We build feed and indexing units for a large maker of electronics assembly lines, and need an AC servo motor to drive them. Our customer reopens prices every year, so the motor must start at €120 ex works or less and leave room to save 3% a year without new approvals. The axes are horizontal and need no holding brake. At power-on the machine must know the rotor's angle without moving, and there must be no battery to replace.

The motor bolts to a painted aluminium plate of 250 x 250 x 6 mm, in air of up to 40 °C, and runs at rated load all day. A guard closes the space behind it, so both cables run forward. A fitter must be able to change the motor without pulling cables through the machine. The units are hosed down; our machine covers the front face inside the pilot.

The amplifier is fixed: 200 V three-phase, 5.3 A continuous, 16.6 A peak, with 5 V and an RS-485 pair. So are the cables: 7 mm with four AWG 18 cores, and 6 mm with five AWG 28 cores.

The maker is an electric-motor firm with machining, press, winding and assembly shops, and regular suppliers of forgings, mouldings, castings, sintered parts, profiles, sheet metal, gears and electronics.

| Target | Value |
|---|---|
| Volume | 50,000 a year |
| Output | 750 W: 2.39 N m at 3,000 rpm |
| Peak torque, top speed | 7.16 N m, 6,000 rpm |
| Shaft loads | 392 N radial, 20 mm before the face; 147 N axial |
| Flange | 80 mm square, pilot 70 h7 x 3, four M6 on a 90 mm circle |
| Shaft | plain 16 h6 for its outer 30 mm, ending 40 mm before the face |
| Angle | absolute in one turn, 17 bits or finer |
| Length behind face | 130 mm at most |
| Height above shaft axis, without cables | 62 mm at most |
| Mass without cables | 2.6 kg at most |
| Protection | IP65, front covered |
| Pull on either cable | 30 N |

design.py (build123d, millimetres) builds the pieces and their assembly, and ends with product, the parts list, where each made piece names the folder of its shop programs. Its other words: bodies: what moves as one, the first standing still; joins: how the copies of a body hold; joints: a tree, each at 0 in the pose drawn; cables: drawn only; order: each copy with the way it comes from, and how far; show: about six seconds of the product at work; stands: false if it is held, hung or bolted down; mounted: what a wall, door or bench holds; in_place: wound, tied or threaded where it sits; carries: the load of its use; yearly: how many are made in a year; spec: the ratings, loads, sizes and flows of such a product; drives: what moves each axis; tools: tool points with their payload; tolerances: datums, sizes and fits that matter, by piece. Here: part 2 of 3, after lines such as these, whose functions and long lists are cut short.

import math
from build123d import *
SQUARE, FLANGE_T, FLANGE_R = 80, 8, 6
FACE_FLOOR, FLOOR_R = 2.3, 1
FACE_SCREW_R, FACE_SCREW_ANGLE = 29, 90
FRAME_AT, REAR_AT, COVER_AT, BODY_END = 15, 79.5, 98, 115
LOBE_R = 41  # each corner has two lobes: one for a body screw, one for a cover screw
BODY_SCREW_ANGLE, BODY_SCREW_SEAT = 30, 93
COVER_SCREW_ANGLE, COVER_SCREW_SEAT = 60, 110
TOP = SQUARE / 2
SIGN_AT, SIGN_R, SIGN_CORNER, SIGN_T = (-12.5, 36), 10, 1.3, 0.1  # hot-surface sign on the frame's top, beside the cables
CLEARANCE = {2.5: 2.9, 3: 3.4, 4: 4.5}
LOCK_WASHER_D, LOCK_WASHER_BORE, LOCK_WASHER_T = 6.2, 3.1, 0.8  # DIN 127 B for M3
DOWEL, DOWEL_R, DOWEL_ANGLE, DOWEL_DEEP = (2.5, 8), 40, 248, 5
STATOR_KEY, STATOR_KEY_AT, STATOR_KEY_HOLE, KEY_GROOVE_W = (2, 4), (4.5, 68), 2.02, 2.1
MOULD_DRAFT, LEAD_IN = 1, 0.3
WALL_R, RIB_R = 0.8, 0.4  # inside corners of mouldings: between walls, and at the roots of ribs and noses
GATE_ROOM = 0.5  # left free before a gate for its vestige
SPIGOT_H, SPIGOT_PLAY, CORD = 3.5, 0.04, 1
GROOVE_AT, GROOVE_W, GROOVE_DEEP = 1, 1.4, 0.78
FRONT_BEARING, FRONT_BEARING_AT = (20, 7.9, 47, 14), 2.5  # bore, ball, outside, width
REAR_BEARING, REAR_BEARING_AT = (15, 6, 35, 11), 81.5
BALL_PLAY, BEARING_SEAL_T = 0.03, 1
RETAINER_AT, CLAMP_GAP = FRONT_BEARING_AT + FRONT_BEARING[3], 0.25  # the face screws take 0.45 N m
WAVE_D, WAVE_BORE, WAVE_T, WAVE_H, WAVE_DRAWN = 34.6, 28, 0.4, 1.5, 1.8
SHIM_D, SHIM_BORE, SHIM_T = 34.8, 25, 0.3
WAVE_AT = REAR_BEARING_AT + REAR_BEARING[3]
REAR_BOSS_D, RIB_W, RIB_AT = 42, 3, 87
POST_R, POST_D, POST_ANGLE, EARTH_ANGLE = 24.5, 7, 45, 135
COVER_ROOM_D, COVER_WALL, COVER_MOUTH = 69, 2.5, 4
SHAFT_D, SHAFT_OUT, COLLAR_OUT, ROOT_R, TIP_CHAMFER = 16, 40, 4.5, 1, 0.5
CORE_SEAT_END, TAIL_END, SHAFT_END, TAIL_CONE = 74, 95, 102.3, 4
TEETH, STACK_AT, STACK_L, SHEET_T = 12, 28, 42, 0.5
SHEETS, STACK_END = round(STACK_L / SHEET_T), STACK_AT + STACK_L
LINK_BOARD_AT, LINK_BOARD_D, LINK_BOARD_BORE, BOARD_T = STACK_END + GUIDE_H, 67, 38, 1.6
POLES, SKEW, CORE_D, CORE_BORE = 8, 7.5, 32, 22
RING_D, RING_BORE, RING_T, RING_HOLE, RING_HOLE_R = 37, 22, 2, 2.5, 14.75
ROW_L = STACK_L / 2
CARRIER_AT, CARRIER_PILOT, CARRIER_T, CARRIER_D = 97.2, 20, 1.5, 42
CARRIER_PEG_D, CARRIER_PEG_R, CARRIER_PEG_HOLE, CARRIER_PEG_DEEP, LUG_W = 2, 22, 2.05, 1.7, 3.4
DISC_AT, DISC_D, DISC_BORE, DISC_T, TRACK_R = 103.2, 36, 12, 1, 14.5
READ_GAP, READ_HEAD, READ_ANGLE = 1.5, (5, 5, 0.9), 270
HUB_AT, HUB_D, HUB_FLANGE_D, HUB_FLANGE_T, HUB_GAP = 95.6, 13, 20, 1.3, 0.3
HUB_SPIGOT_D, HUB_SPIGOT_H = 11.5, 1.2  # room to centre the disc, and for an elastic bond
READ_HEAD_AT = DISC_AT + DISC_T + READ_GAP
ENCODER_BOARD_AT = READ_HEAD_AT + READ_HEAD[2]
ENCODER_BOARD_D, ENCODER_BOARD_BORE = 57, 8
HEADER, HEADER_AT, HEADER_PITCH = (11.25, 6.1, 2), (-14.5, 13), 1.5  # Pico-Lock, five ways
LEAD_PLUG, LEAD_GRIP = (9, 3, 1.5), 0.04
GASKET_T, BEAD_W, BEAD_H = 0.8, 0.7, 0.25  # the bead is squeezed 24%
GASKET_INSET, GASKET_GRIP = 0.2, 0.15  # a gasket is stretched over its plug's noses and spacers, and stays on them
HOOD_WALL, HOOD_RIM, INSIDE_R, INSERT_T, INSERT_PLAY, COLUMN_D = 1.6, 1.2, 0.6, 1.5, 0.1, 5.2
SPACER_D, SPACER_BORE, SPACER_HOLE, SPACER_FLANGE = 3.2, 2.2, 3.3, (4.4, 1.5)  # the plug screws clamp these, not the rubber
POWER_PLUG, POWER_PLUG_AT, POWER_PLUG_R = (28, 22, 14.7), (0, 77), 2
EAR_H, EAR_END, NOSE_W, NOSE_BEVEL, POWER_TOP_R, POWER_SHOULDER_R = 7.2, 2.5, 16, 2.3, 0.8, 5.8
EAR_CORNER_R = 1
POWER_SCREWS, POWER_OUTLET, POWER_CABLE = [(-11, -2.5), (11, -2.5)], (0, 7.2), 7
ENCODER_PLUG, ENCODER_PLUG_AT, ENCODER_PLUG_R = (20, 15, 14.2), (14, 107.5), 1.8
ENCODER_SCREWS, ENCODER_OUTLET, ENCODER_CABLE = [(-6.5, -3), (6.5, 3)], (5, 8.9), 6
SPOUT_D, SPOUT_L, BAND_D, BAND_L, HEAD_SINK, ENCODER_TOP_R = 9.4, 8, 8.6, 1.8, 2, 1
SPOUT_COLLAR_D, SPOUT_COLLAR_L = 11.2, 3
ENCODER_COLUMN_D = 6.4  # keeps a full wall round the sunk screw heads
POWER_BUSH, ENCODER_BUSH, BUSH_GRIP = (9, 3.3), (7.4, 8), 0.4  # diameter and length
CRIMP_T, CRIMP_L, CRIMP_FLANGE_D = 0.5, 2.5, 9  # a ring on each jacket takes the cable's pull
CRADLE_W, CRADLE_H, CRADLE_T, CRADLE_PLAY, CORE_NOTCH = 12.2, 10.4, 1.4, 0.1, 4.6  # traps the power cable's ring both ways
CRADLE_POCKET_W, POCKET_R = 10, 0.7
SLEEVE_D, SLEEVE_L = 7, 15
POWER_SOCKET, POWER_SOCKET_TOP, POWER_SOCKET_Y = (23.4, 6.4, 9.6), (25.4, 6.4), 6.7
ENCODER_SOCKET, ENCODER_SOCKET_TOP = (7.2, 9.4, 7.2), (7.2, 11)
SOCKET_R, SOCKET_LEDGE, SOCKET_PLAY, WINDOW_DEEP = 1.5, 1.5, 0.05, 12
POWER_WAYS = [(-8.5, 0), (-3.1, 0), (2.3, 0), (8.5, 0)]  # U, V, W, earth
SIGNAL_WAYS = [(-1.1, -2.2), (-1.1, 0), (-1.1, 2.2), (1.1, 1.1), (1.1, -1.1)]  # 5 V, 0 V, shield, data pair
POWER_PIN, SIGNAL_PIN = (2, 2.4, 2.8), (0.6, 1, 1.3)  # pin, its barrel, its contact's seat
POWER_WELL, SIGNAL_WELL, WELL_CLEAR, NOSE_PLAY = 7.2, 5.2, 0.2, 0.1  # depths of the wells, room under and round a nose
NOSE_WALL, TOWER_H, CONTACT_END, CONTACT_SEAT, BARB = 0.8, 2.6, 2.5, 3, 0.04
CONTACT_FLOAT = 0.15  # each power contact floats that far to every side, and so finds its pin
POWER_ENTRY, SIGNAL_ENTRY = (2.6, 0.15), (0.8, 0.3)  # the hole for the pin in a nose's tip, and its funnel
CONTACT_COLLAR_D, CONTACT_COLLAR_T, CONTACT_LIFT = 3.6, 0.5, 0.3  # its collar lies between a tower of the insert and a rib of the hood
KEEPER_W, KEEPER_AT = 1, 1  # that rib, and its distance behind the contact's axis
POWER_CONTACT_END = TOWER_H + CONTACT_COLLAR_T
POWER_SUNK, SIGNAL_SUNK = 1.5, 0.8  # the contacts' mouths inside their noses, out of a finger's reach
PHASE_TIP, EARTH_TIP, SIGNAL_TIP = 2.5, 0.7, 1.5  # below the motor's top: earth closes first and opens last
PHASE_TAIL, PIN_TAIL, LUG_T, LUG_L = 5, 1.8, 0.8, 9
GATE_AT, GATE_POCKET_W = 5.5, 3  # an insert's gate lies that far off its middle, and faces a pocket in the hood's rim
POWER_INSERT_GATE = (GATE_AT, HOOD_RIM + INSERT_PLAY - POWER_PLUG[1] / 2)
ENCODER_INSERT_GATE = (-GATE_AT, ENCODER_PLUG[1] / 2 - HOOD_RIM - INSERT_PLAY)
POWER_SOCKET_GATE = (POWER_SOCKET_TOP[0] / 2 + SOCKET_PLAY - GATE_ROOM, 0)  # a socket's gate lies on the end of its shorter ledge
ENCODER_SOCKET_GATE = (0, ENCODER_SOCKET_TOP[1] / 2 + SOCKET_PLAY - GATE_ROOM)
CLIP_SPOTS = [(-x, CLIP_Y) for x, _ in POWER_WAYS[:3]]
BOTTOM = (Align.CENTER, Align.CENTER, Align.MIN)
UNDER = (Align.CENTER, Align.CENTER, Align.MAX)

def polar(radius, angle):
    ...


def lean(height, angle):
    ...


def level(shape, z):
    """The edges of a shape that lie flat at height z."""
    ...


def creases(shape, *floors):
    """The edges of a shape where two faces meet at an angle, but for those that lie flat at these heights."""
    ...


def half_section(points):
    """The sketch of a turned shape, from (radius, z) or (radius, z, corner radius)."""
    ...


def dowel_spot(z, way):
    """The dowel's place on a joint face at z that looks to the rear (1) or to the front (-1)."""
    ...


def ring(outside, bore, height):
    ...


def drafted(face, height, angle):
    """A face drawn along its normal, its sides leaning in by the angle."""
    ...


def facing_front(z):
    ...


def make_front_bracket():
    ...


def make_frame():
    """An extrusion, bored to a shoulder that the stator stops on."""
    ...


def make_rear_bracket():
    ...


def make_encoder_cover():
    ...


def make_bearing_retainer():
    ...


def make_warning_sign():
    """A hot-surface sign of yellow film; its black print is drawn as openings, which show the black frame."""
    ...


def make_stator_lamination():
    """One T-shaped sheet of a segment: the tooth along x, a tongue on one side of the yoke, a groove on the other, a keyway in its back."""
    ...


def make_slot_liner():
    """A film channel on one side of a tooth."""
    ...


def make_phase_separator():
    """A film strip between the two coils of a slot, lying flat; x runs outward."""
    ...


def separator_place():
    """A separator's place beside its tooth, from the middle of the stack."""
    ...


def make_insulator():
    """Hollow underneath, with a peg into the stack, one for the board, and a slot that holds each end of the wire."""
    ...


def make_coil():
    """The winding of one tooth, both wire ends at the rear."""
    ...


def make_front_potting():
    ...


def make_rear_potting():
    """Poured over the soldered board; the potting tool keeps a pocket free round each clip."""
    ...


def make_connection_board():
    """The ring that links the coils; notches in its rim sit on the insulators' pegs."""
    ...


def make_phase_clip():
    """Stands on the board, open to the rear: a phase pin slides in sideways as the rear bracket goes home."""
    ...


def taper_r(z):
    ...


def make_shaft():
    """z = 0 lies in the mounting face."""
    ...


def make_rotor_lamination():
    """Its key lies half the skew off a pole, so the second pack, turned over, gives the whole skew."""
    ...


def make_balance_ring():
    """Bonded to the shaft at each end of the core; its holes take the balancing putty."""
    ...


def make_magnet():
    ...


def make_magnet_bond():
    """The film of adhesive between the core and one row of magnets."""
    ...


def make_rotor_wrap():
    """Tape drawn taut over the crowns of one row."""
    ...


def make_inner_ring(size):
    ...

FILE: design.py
def make_outer_ring(size):
    bore, ball, outside, width = size
    track = (bore + outside) / 4
    with BuildPart() as race:
        add(ring(outside, 2 * track + 0.62 * ball, width))
        chamfer(race.edges().filter_by(GeomType.CIRCLE).group_by(SortBy.RADIUS)[-1], LEAD_IN)
        with Locations((0, 0, LEAD_IN), (0, 0, width - LEAD_IN - BEARING_SEAL_T)):
            add(ring(2 * track + ball, 2 * track - 0.62 * ball + 0.2, BEARING_SEAL_T))
        with Locations((0, 0, width / 2)):
            Torus(track, ball / 2)
    return race.part


def make_wave_washer():
    # Three waves, 2.7 high when free, give 70 N in their gap; they are drawn only 0.3 higher than it
    steps, rise = 24, (WAVE_DRAWN - WAVE_T) / 2
    with BuildPart() as washer:
        for k in range(steps):
            for angle in (360 * k / steps, 360 * (k + 1) / steps):
                with BuildSketch(Plane.XZ.rotated((0, 0, angle))):
                    with Locations(((WAVE_D + WAVE_BORE) / 4, WAVE_H / 2 + rise * math.cos(math.radians(3 * angle)))):
                        Rectangle((WAVE_D - WAVE_BORE) / 2, WAVE_T)
            loft(ruled=True)
    return washer.part


# ---------------------------------------------------------------- encoder

def hub_bore():
    """The hub's taper from its mouth to its floor, as (radius, z)."""
    floor = SHAFT_END + HUB_GAP
    return [(taper_r(HUB_AT) + LEAD_IN, 0), (taper_r(HUB_AT + LEAD_IN), LEAD_IN), (taper_r(floor), floor - HUB_AT)]


def make_encoder_hub():
    """Of a steel that expands like the glass on it; its screw draws it onto the shaft's taper."""
    seat, hole, spigot_r = DISC_AT - HUB_AT, CLEARANCE[3] / 2, HUB_SPIGOT_D / 2
    top = seat + HUB_SPIGOT_H
    with BuildPart() as hub:
        revolve(half_section([*hub_bore(), (hole, hub_bore()[-1][1]), (hole, top), (spigot_r - LEAD_IN, top), (spigot_r, top - LEAD_IN), (spigot_r, seat),
                              (HUB_FLANGE_D / 2, seat), (HUB_FLANGE_D / 2, seat - HUB_FLANGE_T), (HUB_D / 2, seat - HUB_FLANGE_T), (HUB_D / 2, 0)]), Axis.Z)
    return hub.part


def make_encoder_carrier():
    """A cup round the disc: a pilot and a peg below, two pegs that locate the board, and two ears for its screws."""
    height, pilot, peg = ENCODER_BOARD_AT - CARRIER_AT, CARRIER_PILOT / 2 - 0.03, CARRIER_PEG_D / 2
    with BuildPart() as carrier:
        with BuildSketch() as outline:
            Circle(CARRIER_D / 2)
            SlotOverall(2 * POST_R + POST_D - 1, POST_D - 1, rotation=POST_ANGLE)
            SlotCenterToCenter(2 * CARRIER_PEG_R, LUG_W, rotation=READ_ANGLE)
            fillet(outline.vertices().filter_by(lambda v: abs(Vector(v).length - CARRIER_D / 2) < 1e-3 and abs(v.Y) > 1), WALL_R)
        extrude(amount=height, taper=MOULD_DRAFT)
        with BuildSketch(facing_front(height)):
            Circle(CARRIER_D / 2 - CARRIER_T - 0.2)
        extrude(amount=height - CARRIER_T, taper=MOULD_DRAFT, mode=Mode.SUBTRACT)
        fillet(level(carrier.part, CARRIER_T), WALL_R)
        Cone(pilot - 0.03, pilot, CARRIER_T, align=UNDER)
        Hole(pilot - CARRIER_T)
        with PolarLocations(POST_R, 2, POST_ANGLE):
            Cone(CLEARANCE[2.5] / 2, CLEARANCE[2.5] / 2 + lean(height, MOULD_DRAFT), height, align=BOTTOM, mode=Mode.SUBTRACT)
        with PolarLocations(CARRIER_PEG_R, 1, READ_ANGLE):
            Cylinder(peg, CARRIER_T, align=UNDER)
        with Locations((0, 0, height)), PolarLocations(CARRIER_PEG_R, 2, READ_ANGLE):
            Cylinder(peg, BOARD_T + 2 * LEAD_IN, align=BOTTOM)
        chamfer([*level(carrier.part, height + BOARD_T + 2 * LEAD_IN), *level(carrier.part, -CARRIER_T).filter_by(lambda e: e.radius < 2 * peg)], LEAD_IN)
    return carrier.part


def make_block(size):
    with BuildPart() as block:
        Box(*size, align=BOTTOM)
    return block.part


def make_header():
    """The board's socket for the encoder lead; its mouth faces +y."""
    with BuildPart() as header:
        Box(*HEADER, align=BOTTOM)
        with Locations((0, HEADER[1] / 2, 0.25)):
            Box(*LEAD_PLUG, align=(Align.CENTER, Align.MAX, Align.MIN), mode=Mode.SUBTRACT)
    return header.part


def make_encoder_board():
    with BuildPart() as board:
        add(ring(ENCODER_BOARD_D, ENCODER_BOARD_BORE, BOARD_T))
        with PolarLocations(POST_R, 2, POST_ANGLE):
            Hole(CLEARANCE[2.5] / 2)
        with PolarLocations(CARRIER_PEG_R, 2, READ_ANGLE):
            Hole(CARRIER_PEG_HOLE / 2)
    return board.part


# ---------------------------------------------------------------- plugs and sockets

def outlet_plane(plug, outlet):
    """A plane in a hood's front, about its cable, facing forward."""
    return Plane((outlet[0], -plug[1] / 2, outlet[1]), x_dir=(1, 0, 0), z_dir=(0, -1, 0))


def insert_outline(plug, play=0):
    """The rebate in a hood's rim, whose ledge backs the insert against the gasket."""
    with BuildSketch() as outline:
        RectangleRounded(plug[0] - 2 * (HOOD_RIM + play), plug[1] - 2 * (HOOD_RIM + play), HOOD_RIM - play)
    return outline.sketch


def insert_rebate(plug, gate):
    """The room for the insert in a hood's rim, with a pocket for the vestige of its gate."""
    with BuildPart() as rebate:
        add(drafted(insert_outline(plug).face(), INSERT_T, MOULD_DRAFT))
        with BuildSketch():
            with Locations(gate):
                RectangleRounded(GATE_POCKET_W, 2 * GATE_ROOM, RIB_R)
        extrude(amount=INSERT_T, taper=MOULD_DRAFT)
    return rebate.part


def ear_cut(side, wall):
    """The room over one ear of the power hood, grown by that wall, with round roots and the bevel of the nose."""
    width, length, height = POWER_PLUG
    top = height - wall
    with BuildPart() as room:
        for z, grow in ((EAR_H - wall, 0), (top - NOSE_BEVEL, 0.1), (top + 0.5, NOSE_BEVEL + 0.6)):
            with BuildSketch(Plane.XY.offset(z)):
                with Locations((side * (NOSE_W + width) / 2, EAR_END - length / 2)):
                    RectangleRounded(width + 2 * (wall + grow), length + 2 * (wall + grow), EAR_CORNER_R + wall)
        loft(ruled=True)
        fillet(level(room.part, EAR_H - wall), WALL_R + wall / 2)
    return room.part


def power_body(wall=0):
    """The power hood as a solid, that far inside its outer faces: a block with round shoulders, cut down to two ears."""
    width, length, height = POWER_PLUG
    top = height - wall
    with BuildPart() as body:
        with BuildSketch():
            RectangleRounded(width - 2 * wall, length - 2 * wall, max(POWER_PLUG_R - wall, INSIDE_R))
        extrude(amount=top, taper=MOULD_DRAFT)
        if not wall:
            fillet(level(body.part, top), POWER_TOP_R)
        with BuildSketch(Plane.XZ):
            RectangleRounded(width - 2 * wall + 0.1, 2 * top + 0.1, POWER_SHOULDER_R - wall)
        extrude(amount=length, both=True, mode=Mode.INTERSECT)
        add([ear_cut(side, wall) for side in (-1, 1)], mode=Mode.SUBTRACT)
    return body.part


def power_room():
    """The inside of the power hood, its corners round: two columns carry the spacers, and a rib on the rear wall keeps each contact down."""
    width, length, height = POWER_PLUG
    keeper_foot = POWER_CONTACT_END + CONTACT_LIFT
    with BuildPart() as room:
        with BuildSketch():
            Rectangle(width - 2 * HOOD_WALL, length - 2 * HOOD_WALL)
        extrude(amount=height - HOOD_WALL, taper=MOULD_DRAFT)
        fillet(level(room.part, height - HOOD_WALL).filter_by(Axis.Y), POWER_SHOULDER_R - HOOD_WALL)
        add([ear_cut(side, HOOD_WALL) for side in (-1, 1)], mode=Mode.SUBTRACT)
        fillet(creases(room.part, 0), WALL_R)
        with BuildSketch(Plane.XY.offset(keeper_foot)):
            with Locations((0, POWER_SOCKET_Y + KEEPER_AT)), Locations(*POWER_WAYS):
                RectangleRounded(KEEPER_W, 2 * HOOD_WALL, RIB_R, align=(Align.CENTER, Align.MIN))
        extrude(amount=height, taper=-MOULD_DRAFT / 2, mode=Mode.SUBTRACT)
        with Locations((0, 0, INSERT_T)), Locations(*POWER_SCREWS):
            Cone(COLUMN_D / 2, COLUMN_D / 2 + 0.1, EAR_H - INSERT_T - 0.5, align=BOTTOM, mode=Mode.SUBTRACT)
        fillet(creases(room.part, 0, INSERT_T, keeper_foot), RIB_R)
    return room.part


def make_power_hood():
    with BuildPart() as hood:
        add(power_body())
        add(power_room(), mode=Mode.SUBTRACT)
        add(insert_rebate(POWER_PLUG, POWER_INSERT_GATE), mode=Mode.SUBTRACT)
        with Locations(*POWER_SCREWS):
            Hole(SPACER_HOLE / 2)
        with Locations(outlet_plane(POWER_PLUG, POWER_OUTLET)):
            Hole(POWER_BUSH[0] / 2, 3)
    return hood.part


def encoder_body(wall=0):
    """The encoder hood as a solid without its spout, that far inside its outer faces."""
    width, length, height = ENCODER_PLUG
    with BuildPart() as body:
        with BuildSketch():
            RectangleRounded(width - 2 * wall, length - 2 * wall, max(ENCODER_PLUG_R - wall, INSIDE_R))
        extrude(amount=height - wall, taper=MOULD_DRAFT)
        if not wall:
            fillet(level(body.part, height), ENCODER_TOP_R)
    return body.part


def spout_bore():
    with BuildPart() as bore:
        with BuildSketch(outlet_plane(ENCODER_PLUG, ENCODER_OUTLET).offset(SPOUT_L)):
            Circle(ENCODER_BUSH[0] / 2)
        extrude(amount=-ENCODER_BUSH[1] - CRIMP_L - CRADLE_PLAY, taper=MOULD_DRAFT / 2)
    return bore.part


def make_encoder_hood():
    height, outlet, column = ENCODER_PLUG[2], outlet_plane(ENCODER_PLUG, ENCODER_OUTLET), ENCODER_COLUMN_D / 2
    with BuildPart() as hood:
        add(encoder_body())
        with BuildSketch(outlet.offset(-ENCODER_PLUG_R)):
            Circle(SPOUT_D / 2)
        extrude(amount=SPOUT_L + ENCODER_PLUG_R, taper=MOULD_DRAFT / 2)
        with BuildSketch(outlet.offset(SPOUT_L - SPOUT_COLLAR_L)):
            Circle(SPOUT_COLLAR_D / 2)
        extrude(amount=SPOUT_COLLAR_L, taper=MOULD_DRAFT)
        with BuildPart(mode=Mode.SUBTRACT):
            add(encoder_body(HOOD_WALL))
            with BuildSketch(Plane.XY.offset(INSERT_T)):
                with Locations(*[(x + math.copysign(column, x), y + math.copysign(column, y)) for x, y in ENCODER_SCREWS]):
                    RectangleRounded(4 * column, 4 * column, column)
            extrude(amount=height, taper=-2 * MOULD_DRAFT, mode=Mode.SUBTRACT)
        add(insert_rebate(ENCODER_PLUG, ENCODER_INSERT_GATE), mode=Mode.SUBTRACT)
        with Locations((0, 0, height)), Locations(*ENCODER_SCREWS):
            CounterBoreHole(SPACER_HOLE / 2, 2.15, HEAD_SINK)
        add(spout_bore(), mode=Mode.SUBTRACT)
    return hood.part


def power_noses(grow=0):
    """A round nose for each power contact, so that a wall stands between all of them."""
    with BuildSketch() as noses:
        with Locations(*POWER_WAYS):
            Circle(POWER_PIN[2] / 2 + NOSE_WALL + grow)
    return noses.sketch


def signal_nose(grow=0):
    """One D-shaped nose round the signal contacts, which enters only the right way round."""
    with BuildSketch() as nose:
        Polygon(SIGNAL_WAYS[0], *SIGNAL_WAYS[:1:-1], align=None)
        offset(amount=SIGNAL_PIN[2] / 2 + NOSE_WALL + grow)
    return nose.sketch


def nose_length(well):
    return GASKET_T + well - WELL_CLEAR


def downward(outline, depth):
    """Each face of an outline drawn down from z = 0, with draft."""
    return [drafted(-face, depth, MOULD_DRAFT / 2) for face in outline.faces()]


def plug_insert(plug, screws, noses, socket_y, well):
    """The floor of a plug, sealed into its hood and notched for the spacers, with its noses below."""
    with BuildPart() as insert:
        add(drafted(insert_outline(plug, INSERT_PLAY).face(), INSERT_T, MOULD_DRAFT))
        with BuildSketch():
            for x, y in screws:
                SlotCenterPoint((x + math.copysign(COLUMN_D / 2, x), y), (x, y), SPACER_HOLE)
        extrude(amount=INSERT_T, mode=Mode.SUBTRACT)
        with Locations((0, socket_y)):
            add(downward(noses, nose_length(well)))
        chamfer(level(insert.part, -nose_length(well)), LEAD_IN)
    return insert.part


def contact_cavity(size, well, sunk, mouth, funnel):
    """A contact goes in from above, down to a straight seat; below that, a funnel leads the pin to it."""
    tip, entry, bore = -nose_length(well), mouth / 2, size[2] / 2
    seat = tip + sunk + CONTACT_SEAT
    with BuildPart() as cavity:
        revolve(half_section([(0, tip), (entry + funnel, tip), (entry, tip + funnel), (entry, tip + sunk), (bore, tip + sunk), (bore, seat),
                              (bore + lean(TOWER_H - seat, MOULD_DRAFT / 2), TOWER_H), (0, TOWER_H)]), Axis.Z)
    return cavity.part


def cable_cradle():
    """A pocket for the power cable's crimp ring; its front wall backs the bush, and only the cores pass its rear wall."""
    pocket, axis = CRIMP_L + 2 * CRADLE_PLAY, POWER_OUTLET[1]
    middle = POWER_BUSH[1] - POWER_PLUG[1] / 2 + CRADLE_PLAY + CRADLE_T + pocket / 2
    with BuildPart() as cradle:
        with BuildSketch(Plane.XY.offset(INSERT_T)):
            with Locations((0, middle)):
                RectangleRounded(CRADLE_W, pocket + 2 * CRADLE_T, INSIDE_R + CRADLE_T)
                RectangleRounded(CRADLE_POCKET_W, pocket, POCKET_R, mode=Mode.SUBTRACT)
        extrude(amount=CRADLE_H - INSERT_T, taper=MOULD_DRAFT / 2)
        for width, way in ((POWER_CABLE + 2 * CRADLE_PLAY, 1), (CORE_NOTCH, -1)):
            with BuildSketch(Plane.XZ.offset(-middle)):
                with Locations((0, axis)):
                    Circle(width / 2)
                    Trapezoid(width + 2 * lean(axis, MOULD_DRAFT), axis, 90 - MOULD_DRAFT, rotation=180, align=(Align.CENTER, Align.MAX))
            extrude(amount=way * (pocket + CRADLE_T), mode=Mode.SUBTRACT)
    return cradle.part


def roots(part, z):
    """The edges at height z where something stands on an insert's floor, clear of its rim."""
    floor, *pockets = part.faces().filter_by(Plane.XY).filter_by(lambda f: abs(f.center().Z - z) < 1e-3).sort_by(SortBy.AREA, reverse=True)
    return ShapeList(edge for wire in (*floor.inner_wires(), *pockets) for edge in wire.edges())


def make_power_insert():
    with BuildPart() as insert:
        add(plug_insert(POWER_PLUG, POWER_SCREWS, power_noses(), POWER_SOCKET_Y, POWER_WELL))
        add(cable_cradle())
        fillet(roots(insert.part, INSERT_T), INSIDE_R)
        with Locations((0, POWER_SOCKET_Y, INSERT_T)):
            add([drafted(face, TOWER_H - INSERT_T, MOULD_DRAFT / 2) for face in power_noses().faces()])
        fillet([*roots(insert.part, 0), *roots(insert.part, INSERT_T).filter_by(lambda e: e.center().Y > 0)], RIB_R)
        with Locations((0, POWER_SOCKET_Y)), Locations(*POWER_WAYS):
            add(contact_cavity(POWER_PIN, POWER_WELL, POWER_SUNK, *POWER_ENTRY), mode=Mode.SUBTRACT)
    return insert.part


def make_encoder_insert():
    with BuildPart() as insert:
        add(plug_insert(ENCODER_PLUG, ENCODER_SCREWS, signal_nose(), 0, SIGNAL_WELL))
        with Locations(*SIGNAL_WAYS):
            add(contact_cavity(SIGNAL_PIN, SIGNAL_WELL, SIGNAL_SUNK, *SIGNAL_ENTRY), mode=Mode.SUBTRACT)
    return insert.part


def plug_gasket(plug, corner, screws, noses, top, socket_y):
    """Sits on the underside of a plug, which squeezes its bead round the socket."""
    with BuildPart() as gasket:
        with BuildSketch():
            RectangleRounded(plug[0] - 2 * GASKET_INSET, plug[1] - 2 * GASKET_INSET, corner)
            with Locations(*screws):
                Circle(SPACER_D / 2 - GASKET_GRIP, mode=Mode.SUBTRACT)
            with Locations((0, socket_y)):
                add(noses(-GASKET_GRIP), mode=Mode.SUBTRACT)
        extrude(amount=GASKET_T)
        with BuildSketch(Plane.XY.offset(GASKET_T)):
            with Locations((0, socket_y)):
                RectangleRounded(top[0] + 2 * BEAD_W, top[1] + 2 * BEAD_W, SOCKET_R + BEAD_W)
                RectangleRounded(*top, SOCKET_R, mode=Mode.SUBTRACT)
        extrude(amount=BEAD_H)
    return gasket.part


def make_power_gasket():
    """Its holes are bevelled to clear the round roots of the noses."""
    with BuildPart() as gasket:
        add(plug_gasket(POWER_PLUG, POWER_PLUG_R, POWER_SCREWS, power_noses, POWER_SOCKET_TOP, POWER_SOCKET_Y))
        chamfer(level(gasket.part, GASKET_T).filter_by(GeomType.CIRCLE).filter_by(lambda e: e.is_closed and e.arc_center.Y > 0), LEAD_IN)
    return gasket.part


def make_encoder_gasket():
    return plug_gasket(ENCODER_PLUG, ENCODER_PLUG_R, ENCODER_SCREWS, signal_nose, ENCODER_SOCKET_TOP, 0)


def socket_body(size, top, noses, well, ways, barrel, gate):
    """Hangs by its ledges in a window, flush with the motor's top at z = 0; one ledge stops short, to leave room for the gate."""
    with BuildPart() as socket:
        for (length, width), depth in ((size[:2], size[2]), (top, SOCKET_LEDGE)):
            with BuildSketch(facing_front(0)):
                RectangleRounded(length, width, SOCKET_R)
            extrude(amount=depth, taper=MOULD_DRAFT / 2)
        split(bisect_by=Plane(gate, z_dir=gate), keep=Keep.BOTTOM)
        add(downward(noses(NOSE_PLAY), well), mode=Mode.SUBTRACT)
        chamfer([edge for mouth in socket.faces().sort_by(Axis.Z)[-1].inner_wires() for edge in mouth.edges()], LEAD_IN)
        with Locations(*ways):
            Hole(barrel / 2)
    return socket.part


def make_power_socket():
    return socket_body(POWER_SOCKET, POWER_SOCKET_TOP, power_noses, POWER_WELL, POWER_WAYS, POWER_PIN[1], POWER_SOCKET_GATE)


def make_encoder_socket():
    return socket_body(ENCODER_SOCKET, ENCODER_SOCKET_TOP, signal_nose, SIGNAL_WELL, SIGNAL_WAYS, SIGNAL_PIN[1], ENCODER_SOCKET_GATE)


def make_pin(size, socket, well, tip, tail):
    """z = 0 is the motor's top; the knurled barrel is moulded into the floor of its well."""
    with BuildPart() as pin:
        with Locations((0, 0, -tip)):
            Cylinder(size[0] / 2, socket[2] + tail - tip, align=UNDER)
        chamfer(level(pin.part, -tip), size[0] / 4)
        with Locations((0, 0, -well)):
            Cylinder(size[1] / 2, socket[2] - well, align=UNDER)
    return pin.part


def make_power_pin():
    return make_pin(POWER_PIN, POWER_SOCKET, POWER_WELL, PHASE_TIP, PHASE_TAIL)


def make_earth_pin():
    return make_pin(POWER_PIN, POWER_SOCKET, POWER_WELL, EARTH_TIP, PIN_TAIL)


def make_signal_pin():
    return make_pin(SIGNAL_PIN, ENCODER_SOCKET, SIGNAL_WELL, SIGNAL_TIP, PIN_TAIL)


def make_signal_contact():
    """A barbed socket contact with a flared mouth, crimped on its core; z = 0 is the underside of the insert."""
    mouth, floor = SIGNAL_SUNK - nose_length(SIGNAL_WELL), 0.5 - GASKET_T - SIGNAL_TIP
    pin, outside = SIGNAL_PIN[0] / 2, (SIGNAL_PIN[2] + BARB) / 2
    with BuildPart() as contact:
        revolve(half_section([(0, floor), (pin, floor), (pin, mouth + LEAD_IN), (pin + NOSE_PLAY, mouth), (outside, mouth),
                              (outside, CONTACT_END), (0, CONTACT_END)]), Axis.Z)
    return contact.part


def make_power_contact():
    """A socket contact with a flared mouth, crimped on its core; it hangs by its collar and floats in its bore. z = 0 is the underside of the insert."""
    mouth, floor = POWER_SUNK + CONTACT_FLOAT - nose_length(POWER_WELL), 0.5 - GASKET_T - EARTH_TIP
    pin, outside, collar = POWER_PIN[0] / 2, POWER_PIN[2] / 2 - CONTACT_FLOAT, CONTACT_COLLAR_D / 2
    with BuildPart() as contact:
        revolve(half_section([(0, floor), (pin, floor), (pin, mouth + LEAD_IN), (pin + NOSE_PLAY, mouth), (outside, mouth), (outside, TOWER_H),
                              (collar, TOWER_H), (collar, POWER_CONTACT_END), (0, POWER_CONTACT_END)]), Axis.Z)
    return contact.part


def make_power_bush():
    """z = 0 is flush with the hood's front; its collar lies between the hood's wall and the cradle."""
    outside, length = POWER_BUSH
    with BuildPart() as bush:
        Cylinder((outside + BUSH_GRIP / 2) / 2, length, align=UNDER)
        with Locations((0, 0, -length)):
            Cylinder(outside / 2 + 0.8, length - HOOD_WALL - 0.2, align=BOTTOM)
        Hole((POWER_CABLE - BUSH_GRIP) / 2)
    return bush.part


def make_power_crimp_ring():
    """z = 0 is the jacket's end; the flange bears on the cradle's front wall."""
    with BuildPart() as ferrule:
        add(ring(POWER_CABLE + 2 * CRIMP_T, POWER_CABLE, CRIMP_L))
        with Locations((0, 0, CRIMP_L - CRIMP_T)):
            add(ring(CRIMP_FLANGE_D, POWER_CABLE, CRIMP_T))
    return ferrule.part


def make_encoder_bush():
    """z = 0 lies on the spout's end; its collar is the yellow band."""
    outside, length = ENCODER_BUSH
    with BuildPart() as bush:
        Cylinder(outside / 2, length, align=UNDER)
        Cylinder(BAND_D / 2, BAND_L, align=BOTTOM)
        Hole((ENCODER_CABLE - BUSH_GRIP) / 2)
    return bush.part


def make_power_spacer():
    """z = 0 stands on the motor's top; the flange holds the hood's ear down."""
    with BuildPart() as spacer:
        Cylinder(SPACER_D / 2, GASKET_T + EAR_H, align=BOTTOM)
        with Locations((0, 0, GASKET_T + EAR_H)):
            Cylinder(SPACER_FLANGE[0] / 2, SPACER_FLANGE[1], align=BOTTOM)
        Hole(SPACER_BORE / 2)
    return spacer.part


def make_earth_lug():
    with BuildPart() as lug:
        with BuildSketch():
            Circle(2.8)
            Rectangle(LUG_L, 2.4, align=(Align.MIN, Align.CENTER))
            Circle(1.6, mode=Mode.SUBTRACT)
        extrude(amount=LUG_T)
        with BuildSketch(Plane.YZ.offset(LUG_L / 2)):
            with Locations((0, 1.5)):
                Circle(1.4)
        extrude(amount=LUG_L / 2)
    return lug.part


# ---------------------------------------------------------------- standard parts

def make_pan_screw(size, length):
    """ISO 7045, with its cross recess."""
    head, high = {2: (4, 1.6), 2.5: (5, 2.1), 3: (5.6, 2.4)}[size]
    tip = 0.12 * size
    with BuildPart() as screw:
        revolve(half_section([(0, -length), (size / 2 - tip, -length), (size / 2, tip - length), (size / 2, 0), (head / 2, 0),
                              (head / 2, high, high / 2), (0, high)]), Axis.Z)
        with BuildSketch(facing_front(high)):
            Rectangle(size, size / 4)
            Rectangle(size / 4, size)
        extrude(amount=0.6 * high, taper=8, mode=Mode.SUBTRACT)
    return screw.part


def make_cap_screw(length):
    """ISO 4762 M4."""
    with BuildPart() as screw:
        revolve(half_section([(0, -length), (1.5, -length), (2, 0.5 - length), (2, 0), (3.5, 0), (3.5, 3.6), (3.1, 4), (0, 4)]), Axis.Z)
        with BuildSketch(facing_front(4)):
            RegularPolygon(1.5, 6, major_radius=False)
        extrude(amount=2.2, mode=Mode.SUBTRACT)
    return screw.part


def make_dowel(size):
    """ISO 2338."""
    with BuildPart() as dowel:
        Cylinder(size[0] / 2, size[1], align=BOTTOM)
        chamfer(dowel.edges().filter_by(GeomType.CIRCLE), size[0] / 10)
    return dowel.part


def make_o_ring(bore):
    with BuildPart() as seal:
        Torus((bore + CORD) / 2, CORD / 2)
    return seal.part


# ---------------------------------------------------------------- assembly

MOTOR = Location(Plane((0, 0, TOP), x_dir=(-1, 0, 0), z_dir=(0, 1, 0)))
OVER = Rot(180, 0, 0)
ROWS = [(STACK_AT, SKEW / 2), (STACK_AT + ROW_L, -SKEW / 2)]
TOOTH_ANGLES = [360 * k / TEETH for k in range(TEETH)]
O_RING_AT = GROOVE_AT + GROOVE_W / 2
POWER_BASE, ENCODER_BASE = Pos(*POWER_PLUG_AT, SQUARE), Pos(*ENCODER_PLUG_AT, SQUARE)
POWER_SEAT, ENCODER_SEAT = POWER_BASE * Pos(0, 0, GASKET_T), ENCODER_BASE * Pos(0, 0, GASKET_T)
POWER_ROW = Pos(0, POWER_SOCKET_Y)


def on_axis(z, angle=0, radius=0):
    """A place z behind the mounting face, turned about the axis and shifted outward."""
    return MOTOR * Pos(0, 0, z) * Rot(0, 0, angle) * Pos(radius, 0)


def around(z, radius, count, first):
    return [on_axis(z, first + 360 * k / count, radius) for k in range(count)]


EARTH_LUG = on_axis(RIB_AT, EARTH_ANGLE, POST_R) * Rot(0, 0, -90) * OVER
POWER_JACKET_IN = POWER_BUSH[1] + CRADLE_T + 2 * CRADLE_PLAY + CRIMP_L
POWER_JACKET = POWER_SEAT * Location(outlet_plane(POWER_PLUG, POWER_OUTLET).offset(-POWER_JACKET_IN))
ENCODER_JACKET = ENCODER_SEAT * Location(outlet_plane(ENCODER_PLUG, ENCODER_OUTLET).offset(SPOUT_L - ENCODER_BUSH[1] - CRIMP_L))
HEADER_SEAT = on_axis(ENCODER_BOARD_AT + BOARD_T) * Pos(HEADER_AT)
SLEEVE_SEAT = Location(Plane((-116, -16.5, SLEEVE_D / 2), z_dir=(-20, 8, 0)))

if __name__ == "__main__":
    stator_sheet, rotor_sheet, liner, insulator, coil = make_stator_lamination(), make_rotor_lamination(), make_slot_liner(), make_insulator(), make_coil()
    magnet, bond, wrap, balance_ring = make_magnet(), make_magnet_bond(), make_rotor_wrap(), make_balance_ring()
    face_screw, body_screw, cover_screw = make_pan_screw(3, 18), make_cap_screw(85), make_pan_screw(3, 16)
    board_screw, power_screw, signal_screw = make_pan_screw(2.5, 16), make_pan_screw(2, 12), make_pan_screw(2, 16)
    lock_washer = ring(LOCK_WASHER_D, LOCK_WASHER_BORE, LOCK_WASHER_T)
    power_spacer, signal_spacer = make_power_spacer(), ring(SPACER_D, SPACER_BORE, GASKET_T + ENCODER_PLUG[2] - HEAD_SINK)
    power_pin, signal_pin, clip, separator, dowel = make_power_pin(), make_signal_pin(), make_phase_clip(), make_phase_separator(), make_dowel(DOWEL)
    power_contact, signal_contact = make_power_contact(), make_signal_contact()

    middle = STACK_AT + STACK_L / 2
    assembly = Compound(children=[
        on_axis(0) * make_front_bracket(),  # Front bracket-1
        on_axis(FRAME_AT) * make_frame(),  # Frame-1
        on_axis(REAR_AT) * make_rear_bracket(),  # Rear bracket-1
        on_axis(COVER_AT) * make_encoder_cover(),  # Encoder cover-1
        *[MOTOR * dowel_spot(z - way * DOWEL_DEEP, way) * dowel for z, way in ((FRAME_AT, 1), (REAR_AT, -1), (COVER_AT, 1))],  # Dowel
        Pos(*STATOR_KEY_AT, SQUARE - STATOR_KEY[1]) * make_dowel(STATOR_KEY),  # Stator key-1
        on_axis(FRAME_AT + O_RING_AT) * make_o_ring(71),  # Front O-ring-1
        on_axis(REAR_AT - O_RING_AT) * make_o_ring(72),  # Rear O-ring-1
        on_axis(COVER_AT + O_RING_AT) * make_o_ring(68),  # Cover O-ring-1
        *[place * body_screw for place in around(BODY_SCREW_SEAT, LOBE_R, 4, BODY_SCREW_ANGLE)],  # Body screw
        *[place * cover_screw for place in around(COVER_SCREW_SEAT, LOBE_R, 4, COVER_SCREW_ANGLE)],  # Cover screw
        Pos(*SIGN_AT, SQUARE) * make_warning_sign(),  # Warning sign-1
        *[on_axis(STACK_AT + k * SHEET_T, a) * stator_sheet for a in TOOTH_ANGLES for k in range(SHEETS)],  # Stator lamination
        *[on_axis(middle, a) * side * liner for a in TOOTH_ANGLES for side in (Rot(), OVER)],  # Slot liner
        *[place * insulator for a in TOOTH_ANGLES for place in (on_axis(STACK_AT, a) * OVER, on_axis(STACK_END, a))],  # Insulator
        *[on_axis(middle, a) * coil for a in TOOTH_ANGLES],  # Coil
        *[on_axis(middle, a) * separator_place() * separator for a in TOOTH_ANGLES],  # Phase separator
        on_axis(STACK_AT) * OVER * make_front_potting(),  # Front potting-1
        on_axis(STACK_END) * make_rear_potting(),  # Rear potting-1
        on_axis(LINK_BOARD_AT) * make_connection_board(),  # Connection board-1
        *[on_axis(LINK_BOARD_AT + BOARD_T) * Pos(spot) * clip for spot in CLIP_SPOTS],  # Phase clip
        on_axis(0) * make_shaft(),  # Shaft-1
        *[on_axis(z) * balance_ring for z in (STACK_AT - RING_T, STACK_END)],  # Balance ring
        *[on_axis(STACK_AT + k * SHEET_T) * rotor_sheet for k in range(SHEETS // 2)],  # Rotor lamination
        *[on_axis(middle + (k + 1) * SHEET_T) * OVER * rotor_sheet for k in range(SHEETS // 2)],  # Rotor lamination
        *[place * magnet for z, skew in ROWS for place in around(z, 0, POLES, skew)],  # Magnet
        *[on_axis(z, skew) * bond for z, skew in ROWS],  # Magnet bond
        *[on_axis(z, skew) * wrap for z, skew in ROWS],  # Rotor wrap
        on_axis(FRONT_BEARING_AT) * make_inner_ring(FRONT_BEARING),  # Front bearing inner ring-1
        on_axis(FRONT_BEARING_AT) * make_outer_ring(FRONT_BEARING),  # Front bearing outer ring-1
        on_axis(REAR_BEARING_AT) * make_inner_ring(REAR_BEARING),  # Rear bearing inner ring-1
        on_axis(REAR_BEARING_AT) * make_outer_ring(REAR_BEARING),  # Rear bearing outer ring-1
        on_axis(RETAINER_AT) * make_bearing_retainer(),  # Bearing retainer-1
        *[place * OVER * lock_washer for place in around(FACE_FLOOR, FACE_SCREW_R, 3, FACE_SCREW_ANGLE)],  # Lock washer
        *[place * OVER * face_screw for place in around(FACE_FLOOR - LOCK_WASHER_T, FACE_SCREW_R, 3, FACE_SCREW_ANGLE)],  # Face screw
        on_axis(WAVE_AT) * make_wave_washer(),  # Wave washer-1
        on_axis(WAVE_AT + WAVE_H) * ring(SHIM_D, SHIM_BORE, SHIM_T),  # Shim-1
        EARTH_LUG * make_earth_lug(),  # Earth lug-1
        EARTH_LUG * Pos(0, 0, LUG_T) * lock_washer,  # Lock washer-4
        EARTH_LUG * Pos(0, 0, LUG_T + LOCK_WASHER_T) * make_pan_screw(3, 6),  # Earth screw-1
        on_axis(CARRIER_AT) * make_encoder_carrier(),  # Encoder carrier-1
        on_axis(HUB_AT) * make_encoder_hub(),  # Encoder hub-1
        on_axis(DISC_AT) * ring(DISC_D, DISC_BORE, DISC_T),  # Code disc-1
        on_axis(DISC_AT + HUB_SPIGOT_H) * make_pan_screw(3, 8),  # Hub screw-1
        on_axis(READ_HEAD_AT, READ_ANGLE, TRACK_R) * make_block(READ_HEAD),  # Read head-1
        on_axis(ENCODER_BOARD_AT) * make_encoder_board(),  # Encoder board-1
        HEADER_SEAT * make_header(),  # Board header-1
        HEADER_SEAT * Pos(0, HEADER[1] / 2, 0.25) * make_block((LEAD_PLUG[0] + LEAD_GRIP, 2 * LEAD_PLUG[1], LEAD_PLUG[2])),  # Lead plug-1
        *[place * board_screw for place in around(ENCODER_BOARD_AT + BOARD_T, POST_R, 2, POST_ANGLE)],  # Board screw
        POWER_BASE * POWER_ROW * make_power_socket(),  # Power socket-1
        *[POWER_BASE * POWER_ROW * Pos(way) * power_pin for way in POWER_WAYS[:3]],  # Power pin
        POWER_BASE * POWER_ROW * Pos(POWER_WAYS[3]) * make_earth_pin(),  # Earth pin-1
        POWER_BASE * make_power_gasket(),  # Power gasket-1
        POWER_SEAT * make_power_insert(),  # Power insert-1
        *[POWER_SEAT * POWER_ROW * Pos(way) * power_contact for way in POWER_WAYS],  # Power contact
        POWER_SEAT * make_power_hood(),  # Power hood-1
        POWER_SEAT * Location(outlet_plane(POWER_PLUG, POWER_OUTLET)) * make_power_bush(),  # Power bush-1
        POWER_JACKET * make_power_crimp_ring(),  # Power crimp ring-1
        *[POWER_BASE * Pos(spot) * power_spacer for spot in POWER_SCREWS],  # Power spacer
        *[POWER_SEAT * Pos(*spot, EAR_H + SPACER_FLANGE[1]) * power_screw for spot in POWER_SCREWS],  # Power plug screw
        ENCODER_BASE * make_encoder_socket(),  # Encoder socket-1
        *[ENCODER_BASE * Pos(way) * signal_pin for way in SIGNAL_WAYS],  # Signal pin
        ENCODER_BASE * make_encoder_gasket(),  # Encoder gasket-1
        ENCODER_SEAT * make_encoder_insert(),  # Encoder insert-1
        *[ENCODER_SEAT * Pos(way) * signal_contact for way in SIGNAL_WAYS],  # Signal contact
        ENCODER_SEAT * make_encoder_hood(),  # Encoder hood-1
        ENCODER_SEAT * Location(outlet_plane(ENCODER_PLUG, ENCODER_OUTLET).offset(SPOUT_L)) * make_encoder_bush(),  # Encoder bush-1
        ENCODER_JACKET * ring(ENCODER_CABLE + 2 * CRIMP_T, ENCODER_CABLE, CRIMP_L),  # Encoder crimp ring-1
        *[ENCODER_BASE * Pos(spot) * signal_spacer for spot in ENCODER_SCREWS],  # Encoder spacer
        *[ENCODER_SEAT * Pos(*spot, ENCODER_PLUG[2] - HEAD_SINK) * signal_screw for spot in ENCODER_SCREWS],  # Encoder plug screw
        SLEEVE_SEAT * ring(SLEEVE_D, ENCODER_CABLE, SLEEVE_L),  # Cable sleeve-1
    ])


def copies(piece, count, first=1):
    return [f"{piece}-{k}" for k in range(first, first + count)]


def put(what, way=None, travel=30):
    what = [what] if isinstance(what, str) else what
    return {"put": what, "from": way, "travel": travel} if way else {"put": what}


def stacked(sheets, way, travel):
    return [put(sheet, way, travel) for sheet in sheets]


def bonded(sheets):
    return [[a, b, "glue"] for a, b in zip(sheets, sheets[1:])]


def point(place, spot=(0, 0, 0), way=(0, 0, 1)):
    """A cable's point and heading, given in a piece's own coordinates."""
    at = (place * Pos(spot)).position
    heading = ((place * Pos(Vector(spot) + Vector(way))).position - at).normalized()
    return ["housing", [round(v, 2) for v in at], [round(v, 3) for v in heading]]


def hanging(spots):
    """A free cable's points, each heading from the one before to the one after."""
    return [point(Pos(), spot, Vector(spots[min(k + 1, len(spots) - 1)]) - Vector(spots[max(k - 1, 0)])) for k, spot in enumerate(spots)][1:]


FRONT, REAR, UP, DOWN = [0, -1, 0], [0, 1, 0], [0, 0, 1], [0, 0, -1]
SEGMENTS = [copies("Stator lamination", SHEETS, k * SHEETS + 1) for k in range(TEETH)]
CORE = copies("Rotor lamination", SHEETS)
MAGNETS = copies("Magnet", 2 * POLES)
POWER_PINS = [*copies("Power pin", 3), "Earth pin-1"]
CORE_D_POWER, CORE_D_SIGNAL = 1.6, 0.7  # over the ETFE insulation: AWG 18 and AWG 28
POWER_COLOURS, SIGNAL_COLOURS = ("red", "white", "blue", "green"), ("red", "black", "grey", "blue", "white")
POWER_RUN = [(0, 66, 88), (3, 46, 89), (4, 22, 96), (-12, 2, 98), (-39, -11, 93), (-74, -23, 87), (-95, -29, 76), (-106, -37, 58), (-108, -45, 41), (-103, -47, 24)]
ENCODER_RUN = [(19, 90, 90), (17, 73, 90), (12, 47, 96), (-1, 25, 102), (-27, 4, 91), (-40, -8, 70), (-47, -17, 44),
               (-54, -21, 31), (-64, -24, 21), (-77, -25, 12), (-90, -24, 7), (-103, -21, 4)]
LEAD_AT = BODY_END - COVER_WALL - 1.2  # the encoder lead lies in a loop, so that it plugs in with the cover off
LEAD_LOOP = [((-7, 24), 0), ((8, 12), -70), ((16, 6), 0), ((23, 13), 95), ((12, 26), 155), ((-4, 29.5), 185)]  # place and heading


def segment_steps(k):
    across = [round(v, 4) for v in point(on_axis(0, TOOTH_ANGLES[k]), way=(0, 1, 0))[2]]
    return [put(SEGMENTS[k][0]), *stacked(SEGMENTS[k][1:], REAR, 3),
            put(f"Insulator-{2 * k + 1}", FRONT, 10), put(f"Insulator-{2 * k + 2}", REAR, 10),
            put(f"Slot liner-{2 * k + 1}", across, 10), put(f"Slot liner-{2 * k + 2}", [-v for v in across], 10),
            {"put": [f"Coil-{k + 1}"], "in_place": "wound"}]


def power_cores():
    """Each core runs from the amplifier's end of the jacket to its contact."""
    for (x, _), colour, lay in zip(POWER_WAYS, POWER_COLOURS, (180, 90, 270, 0)):
        u, v = polar(CORE_D_POWER * 0.75, lay)
        inside = [point(Pos(u, 0, v), at, -Vector(way)) for _, at, way in hanging(POWER_RUN)[::-1]]
        fan = [point(POWER_SEAT, (0.4 * x, POWER_SOCKET_Y - 3.7, POWER_OUTLET[1] + 1.3), (x / 10, 1, 0)),
               point(POWER_SEAT, (0.85 * x, POWER_SOCKET_Y - 0.6, POWER_OUTLET[1] - 0.4), (x / 12, 0.4, -1))]
        contact = point(POWER_SEAT * POWER_ROW, (x, 0, POWER_CONTACT_END), DOWN)
        yield {"d": CORE_D_POWER, "finish": f"{colour} plastic", "through": [*inside, point(POWER_JACKET, (u, v, 0), (0, 0, -1)), *fan, contact]}


def earth_lead():
    """Soldered to the earth pin while the rear bracket lies open on the bench; it is too short to reach anything that turns."""
    tail = point(POWER_BASE * POWER_ROW, (*POWER_WAYS[3], -POWER_SOCKET[2] - PIN_TAIL))
    return {"d": CORE_D_POWER, "finish": f"{POWER_COLOURS[3]} plastic", "through": [point(EARTH_LUG, (LUG_L, 0, 1.5), (1, 0, 0)), tail]}


def signal_cores():
    for k, (way, colour) in enumerate(zip(SIGNAL_WAYS, SIGNAL_COLOURS)):
        fan = (way[0] - 0.8, 0.6 * way[1], 0)
        yield {"d": CORE_D_SIGNAL, "finish": f"{colour} plastic",
               "through": [point(ENCODER_JACKET, fan, (-0.3, 0, -1)), point(ENCODER_SEAT, (*way, CONTACT_END), DOWN)]}
        yield {"d": CORE_D_SIGNAL, "finish": f"{colour} plastic",
               "through": [point(HEADER_SEAT, (HEADER_PITCH * (2 - k), HEADER[1] / 2 + LEAD_PLUG[1], HEADER[2] / 2), (0, 1, 0)),
                           *[point(on_axis(LEAD_AT) * Pos(spot) * Rot(0, 0, heading), (0, 0.8 * (k - 2), 0), (1, 0, 0)) for spot, heading in LEAD_LOOP],
                           point(ENCODER_BASE, (*way, -ENCODER_SOCKET[2] - PIN_TAIL))]}


def made(folder, material, finish, **more):
    return {"folder": folder, "material": material, "finish": finish, **more}


def fit(diameter, z, size):
    """The band of a round face about a piece's axis: an ISO class, or (under, over) on the size as drawn."""
    return {"at": [-round(diameter / 2, 3), 0, z], "size": size}


def bought(name, finish, material=None, grams=None, **more):
    return {"bought": name, "finish": finish, **({"material": material, "grams": grams} if material else {}), **more}


product = {
    "name": "AC servo motor, 750 W, 80 mm flange",
    "yearly": 50000,
    "pieces": {
        "Front bracket": made("front_bracket", "aluminium A380", "aluminium"),  # bright where turned, but its cast sides are black
        "Frame": made("frame", "aluminium 6063-T6", "black paint"),
        "Rear bracket": made("rear_bracket", "aluminium A380", "black paint"),
        "Encoder cover": made("encoder_cover", "aluminium A380", "black paint"),
        "Bearing retainer": made("bearing_retainer", "structural steel S355", "zinc steel"),
        "Stator lamination": made("stator_lamination", "electrical steel M400-50A", "steel"),
        "Slot liner": made("slot_liner", "PET", "white plastic"),
        "Phase separator": made("phase_separator", "PET", "white plastic"),
        "Insulator": made("insulator", "PPS-GF40", "#d8d2bc plastic"),
        "Coil": made("coil", "copper", "copper", flexible=True),  # enamelled wire, which bends only until it is potted
        "Connection board": made("connection_board", "FR4", "green plastic"),
        "Shaft": made("shaft", "steel C45", "steel"),
        "Rotor lamination": made("rotor_lamination", "electrical steel M400-50A", "steel"),
        "Balance ring": made("balance_ring", "brass C260", "brass"),
        "Encoder hub": made("encoder_hub", "stainless steel 420", "steel"),
        "Encoder carrier": made("encoder_carrier", "PPS-GF40", "black plastic"),
        "Encoder board": made("encoder_board", "FR4", "green plastic"),
        "Power socket": made("power_socket", "PBT-GF30 V0", "black plastic"),
        "Power insert": made("power_insert", "PBT-GF30 V0", "black plastic"),
        "Power hood": made("power_hood", "PBT-GF30 V0", "black plastic"),
        "Power gasket": made("power_gasket", "rubber NBR", "black rubber"),
        "Encoder socket": made("encoder_socket", "PBT-GF30 V0", "black plastic"),
        "Encoder insert": made("encoder_insert", "PBT-GF30 V0", "black plastic"),
        "Encoder hood": made("encoder_hood", "PBT-GF30 V0", "black plastic"),
        "Encoder gasket": made("encoder_gasket", "rubber NBR", "black rubber"),
        "Front potting": bought("two-part epoxy potting resin, class F", "#3a3028 plastic", "epoxy", 11),
        "Rear potting": bought("two-part epoxy potting resin, class F, rear pour", "#3a3028 plastic", "epoxy", 18),
        "Magnet": bought("NdFeB arc magnet N50SH, 12.9 x 3.25 x 21, nickel plated", "nickel", "NdFeB", 5.7),
        "Magnet bond": bought("one-part epoxy resin adhesive for magnets, class H", "grey plastic", "epoxy", 0.3),
        "Rotor wrap": bought("aramid tape 0.18 mm, epoxy prepreg", "#c9a93c plastic", "aramid", 0.6),
        # Both bearings are ordered as 2RZ C3, sealed by non-contact rubber seals, with urea grease for life
        "Front bearing inner ring": {"bought": "BEARING 6204", "grams": 30},
        "Front bearing outer ring": {"bought": "BEARING 6204", "grams": 76},
        "Rear bearing inner ring": {"bought": "BEARING 6202", "grams": 13},
        "Rear bearing outer ring": {"bought": "BEARING 6202", "grams": 32},
        "Wave washer": bought("wave spring washer for bearing 6202, 34.6 x 28 x 0.4, free height 2.7", "blackened steel", "spring steel", 1, flexible=True),
        "Shim": bought("shim ring DIN 988 25 x 35 x 0.3", "steel", "spring steel", 1.1),
        "Dowel": {"bought": "ISO2338 2.5x8"},
        "Stator key": {"bought": "ISO2338 2x4"},
        "Front O-ring": {"bought": "ORING 71x1"},
        "Rear O-ring": {"bought": "ORING 72x1"},
        "Cover O-ring": {"bought": "ORING 68x1"},
        "Face screw": bought("ISO7045 M3x18", "zinc steel"),
        "Lock washer": bought("spring lock washer DIN 127 B M3", "zinc steel", "spring steel", 0.13),
        "Body screw": bought("ISO4762 M4x85", "blackened steel"),
        "Cover screw": bought("ISO7045 M3x16", "blackened steel"),
        "Earth screw": bought("ISO7045 M3x6", "zinc steel"),
        "Hub screw": bought("ISO7045 M3x8", "zinc steel"),
        "Board screw": bought("ISO7045 M2.5x16", "zinc steel"),
        "Power plug screw": bought("ISO7045 M2x12", "blackened steel"),
        "Encoder plug screw": bought("ISO7045 M2x16", "blackened steel"),
        "Power spacer": bought("flanged spacer for M2, 3.2 x 2.2 x 9.5", "blackened steel", "steel", 0.4),
        "Encoder spacer": bought("spacer for M2, 3.2 x 2.2 x 13", "blackened steel", "steel", 0.43),
        "Earth lug": bought("crimp ring terminal M3, 1 mm2", "tin", "copper", 0.4),
        "Code disc": bought("reflective chrome-on-glass code disc 36 x 12 x 1, absolute track and 1024 lines", "chrome", "glass", 2.3),
        "Read head": bought("reflective absolute encoder chip with LED, 20 bits a turn, SPI, optical QFN 5 x 5, 3.3 V, 125 C", "black plastic", "epoxy", 0.06),
        "Board header": bought("Pico-Lock header, 1.5 mm, five ways, keyed, grade for 125 C", "black plastic", "LCP", 0.2),
        "Lead plug": bought("Pico-Lock plug, 1.5 mm, five ways, keyed, grade for 125 C", "black plastic", "LCP", 0.1),
        "Phase clip": bought("board-mounted spring clip contact for 2 mm pin, silver plated, 250 V 25 A", "silver", "beryllium copper", 0.15, flexible=True),
        "Power pin": bought("knurled contact pin 2 x 12, silver plated, 250 V 25 A", "silver", "brass C260", 0.35),
        "Earth pin": bought("knurled leading earth pin 2 mm with solder tail, silver plated, 25 A", "silver", "brass C260", 0.3),
        "Power contact": bought("collared crimp socket contact 2 mm for AWG 18, silver plated, 250 V 25 A", "silver", "phosphor bronze", 0.3),
        "Signal pin": bought("knurled solder pin 0.6 mm, gold plated, 1 A", "gold", "brass C260", 0.03),
        "Signal contact": bought("barbed crimp socket contact 0.6 mm, gold plated, 1 A", "gold", "phosphor bronze", 0.07),
        "Power bush": bought("rubber cable grommet for 7 mm cable", "black rubber", "rubber NBR", 0.2),
        "Encoder bush": bought("rubber cable grommet for 6 mm cable", "#c8b820 rubber", "rubber NBR", 0.25),
        "Power crimp ring": bought("flanged crimp ferrule for 7 mm cable", "tin", "brass C260", 0.35),
        "Encoder crimp ring": bought("crimp ferrule for 6 mm cable", "tin", "brass C260", 0.2),
        "Cable sleeve": bought("heat-shrink sleeve 7 x 15", "#3c3a3a rubber", "rubber", 0.2),
        "Warning sign": bought("hot-surface sign ISO 7010 W017, 20 mm, self-adhesive polyester film for 150 C", "#f9a800 plastic", "PET", 0.03),
    },
    "bodies": {
        "housing": ["Frame-1"],
        "rotor": ["Shaft-1", *CORE, *MAGNETS, *copies("Balance ring", 2), *copies("Magnet bond", 2), *copies("Rotor wrap", 2),
                  "Front bearing inner ring-1", "Rear bearing inner ring-1", "Encoder hub-1", "Code disc-1", "Hub screw-1"],
    },
    "joins": [
        *[join for sheets in (*SEGMENTS, CORE) for join in bonded(sheets)],
        *[[resin, sheets[end], "glue"] for sheets in SEGMENTS for resin, end in (("Front potting-1", 0), ("Rear potting-1", -1))],
        *[[resin, f"Insulator-{2 * k + n}", "glue"] for k in range(TEETH) for resin, n in (("Front potting-1", 1), ("Rear potting-1", 2))],
        # The frame is shrunk on the closed ring of segments, and that fit carries the torque; only the resin's bond is listed
        ["Front potting-1", "Frame-1", "glue"], ["Rear potting-1", "Frame-1", "glue"],
        *[[name, "Rear potting-1", "glue"] for name in (*copies("Phase separator", TEETH), "Connection board-1")],
        *[[name, "Connection board-1", "solder"] for name in (*copies("Coil", TEETH), *copies("Phase clip", 3))],
        ["Dowel-1", "Front bracket-1", "press"], ["Dowel-2", "Rear bracket-1", "press"], ["Dowel-3", "Rear bracket-1", "press"],
        ["Stator key-1", "Frame-1", "glue"], ["Warning sign-1", "Frame-1", "glue"],
        *[[name, "Shaft-1", "press"] for name in ("Front bearing inner ring-1", "Rear bearing inner ring-1")],
        *[[name, "Shaft-1", "glue"] for name in (*CORE, *copies("Balance ring", 2))],
        *[[sheet, f"Magnet bond-{2 * k // SHEETS + 1}", "glue"] for k, sheet in enumerate(CORE)],
        *[[name, f"{layer}-{k // POLES + 1}", "glue"] for k, name in enumerate(MAGNETS) for layer in ("Magnet bond", "Rotor wrap")],
        ["Code disc-1", "Encoder hub-1", "glue"],  # an elastic UV adhesive
        *[[name, "Encoder board-1", "solder"] for name in ("Read head-1", "Board header-1")],
        ["Lead plug-1", "Board header-1", "press"],
        ["Power socket-1", "Rear bracket-1", "glue"], ["Encoder socket-1", "Encoder cover-1", "glue"],
        *[[name, "Power socket-1", "overmould"] for name in POWER_PINS],
        *[[name, "Encoder socket-1", "overmould"] for name in copies("Signal pin", 5)],
        *[[name, "Encoder insert-1", "press"] for name in copies("Signal contact", 5)],
        ["Power bush-1", "Power hood-1", "press"], ["Encoder bush-1", "Encoder hood-1", "glue"],
        *[[f"{plug} {part}", f"{plug} hood-1", "glue"] for plug in ("Power", "Encoder") for part in ("insert-1", "spacer-1", "spacer-2")],
    ],
    "joints": [{"name": "shaft", "type": "hinge", "on": "housing", "moves": "rotor", "at": [0, 0, TOP], "axis": FRONT}],
    "drives": [{"joint": "shaft", "by": ["Coil-1", "Magnet-1"], "rated": 2.39, "peak": 7.16, "speed": 6000 * 6, "brake": False}],
    "tools": [{"on": "Shaft-1", "at": [0, -SHAFT_OUT / 2, TOP], "payload_kg": 40}],
    # Rails, both from the amplifier in its cabinet, which also holds the fuses, overload protection, dynamic brake and safe stop:
    #   200 V three-phase, 5.3 A rated and 16.6 A peak: black cable, power plug and pins of 25 A, phase clips, connection board, coils.
    #   Its earth core ends on the lug under the earth screw, on a bare post of the rear bracket; bare joint faces earth the rest.
    #   5 V, 0.1 A: grey cable, encoder plug, lead with keyed plug, encoder board, which feeds the read head
    #   and sends the absolute angle back on the RS-485 pair. There is no brake, fan or stop button.
    # At rated load in air of 40 C the housing reaches 100 C and the winding 120 C, so all parts of the encoder are grades for 125 C.
    "cables": [
        {"d": POWER_CABLE, "finish": "#161414 plastic",
         "through": [point(POWER_JACKET), point(POWER_JACKET, (0, 0, POWER_JACKET_IN + 1)), *hanging(POWER_RUN)]},
        {"d": ENCODER_CABLE, "finish": "#3c3a3a rubber",
         "through": [point(ENCODER_JACKET), point(ENCODER_JACKET, (0, 0, CRIMP_L + SPOUT_L + BAND_L + 1)), *hanging(ENCODER_RUN),
                     point(SLEEVE_SEAT, (0, 0, -1)), point(SLEEVE_SEAT, (0, 0, SLEEVE_L + 4))]},
        *power_cores(), earth_lead(), *signal_cores(),
    ],
    "order": [
        *[{"group": f"segment {k + 1}", "steps": segment_steps(k)} for k in range(TEETH)],
        {"group": "connection board", "steps": [put("Connection board-1"), put(copies("Phase clip", 3), REAR, 10)]},
        # The stator is connected and tested before it goes into the frame and is potted
        {"group": "stator", "steps": [
            put("@segment 1"), *[put(f"@segment {k + 1}", REAR, 65) for k in range(1, TEETH)],
            put(copies("Phase separator", TEETH), FRONT, 60), put("@connection board", REAR, 10)]},
        {"group": "front end", "steps": [put("Front bracket-1"), put("Dowel-1", REAR, 10)]},
        {"group": "rotor", "steps": [
            put("Shaft-1"), put("Balance ring-1", REAR, 80), *stacked(CORE, REAR, 80), put("Balance ring-2", REAR, 40),
            {"put": ["Magnet bond-1"], "in_place": "poured"}, {"put": ["Magnet bond-2"], "in_place": "poured"},
            *[put(name, point(on_axis(0, ROWS[k // POLES][1] + 360 * k / POLES), way=(1, 0, 0))[2], 10) for k, name in enumerate(MAGNETS)],
            {"put": ["Rotor wrap-1"], "in_place": "wound"}, {"put": ["Rotor wrap-2"], "in_place": "wound"},
            put(["Front bearing inner ring-1", "Front bearing outer ring-1"], FRONT, 60),
            put(["Rear bearing inner ring-1", "Rear bearing outer ring-1"], REAR, 30),
            put("Bearing retainer-1", REAR, 90), put("@front end", FRONT, 65), put("Front O-ring-1", REAR, 90),
            put(copies("Lock washer", 3), FRONT, 10), put(copies("Face screw", 3), FRONT, 25)]},
        {"group": "power socket", "steps": [put("Power socket-1"), put(POWER_PINS, DOWN, 15)]},
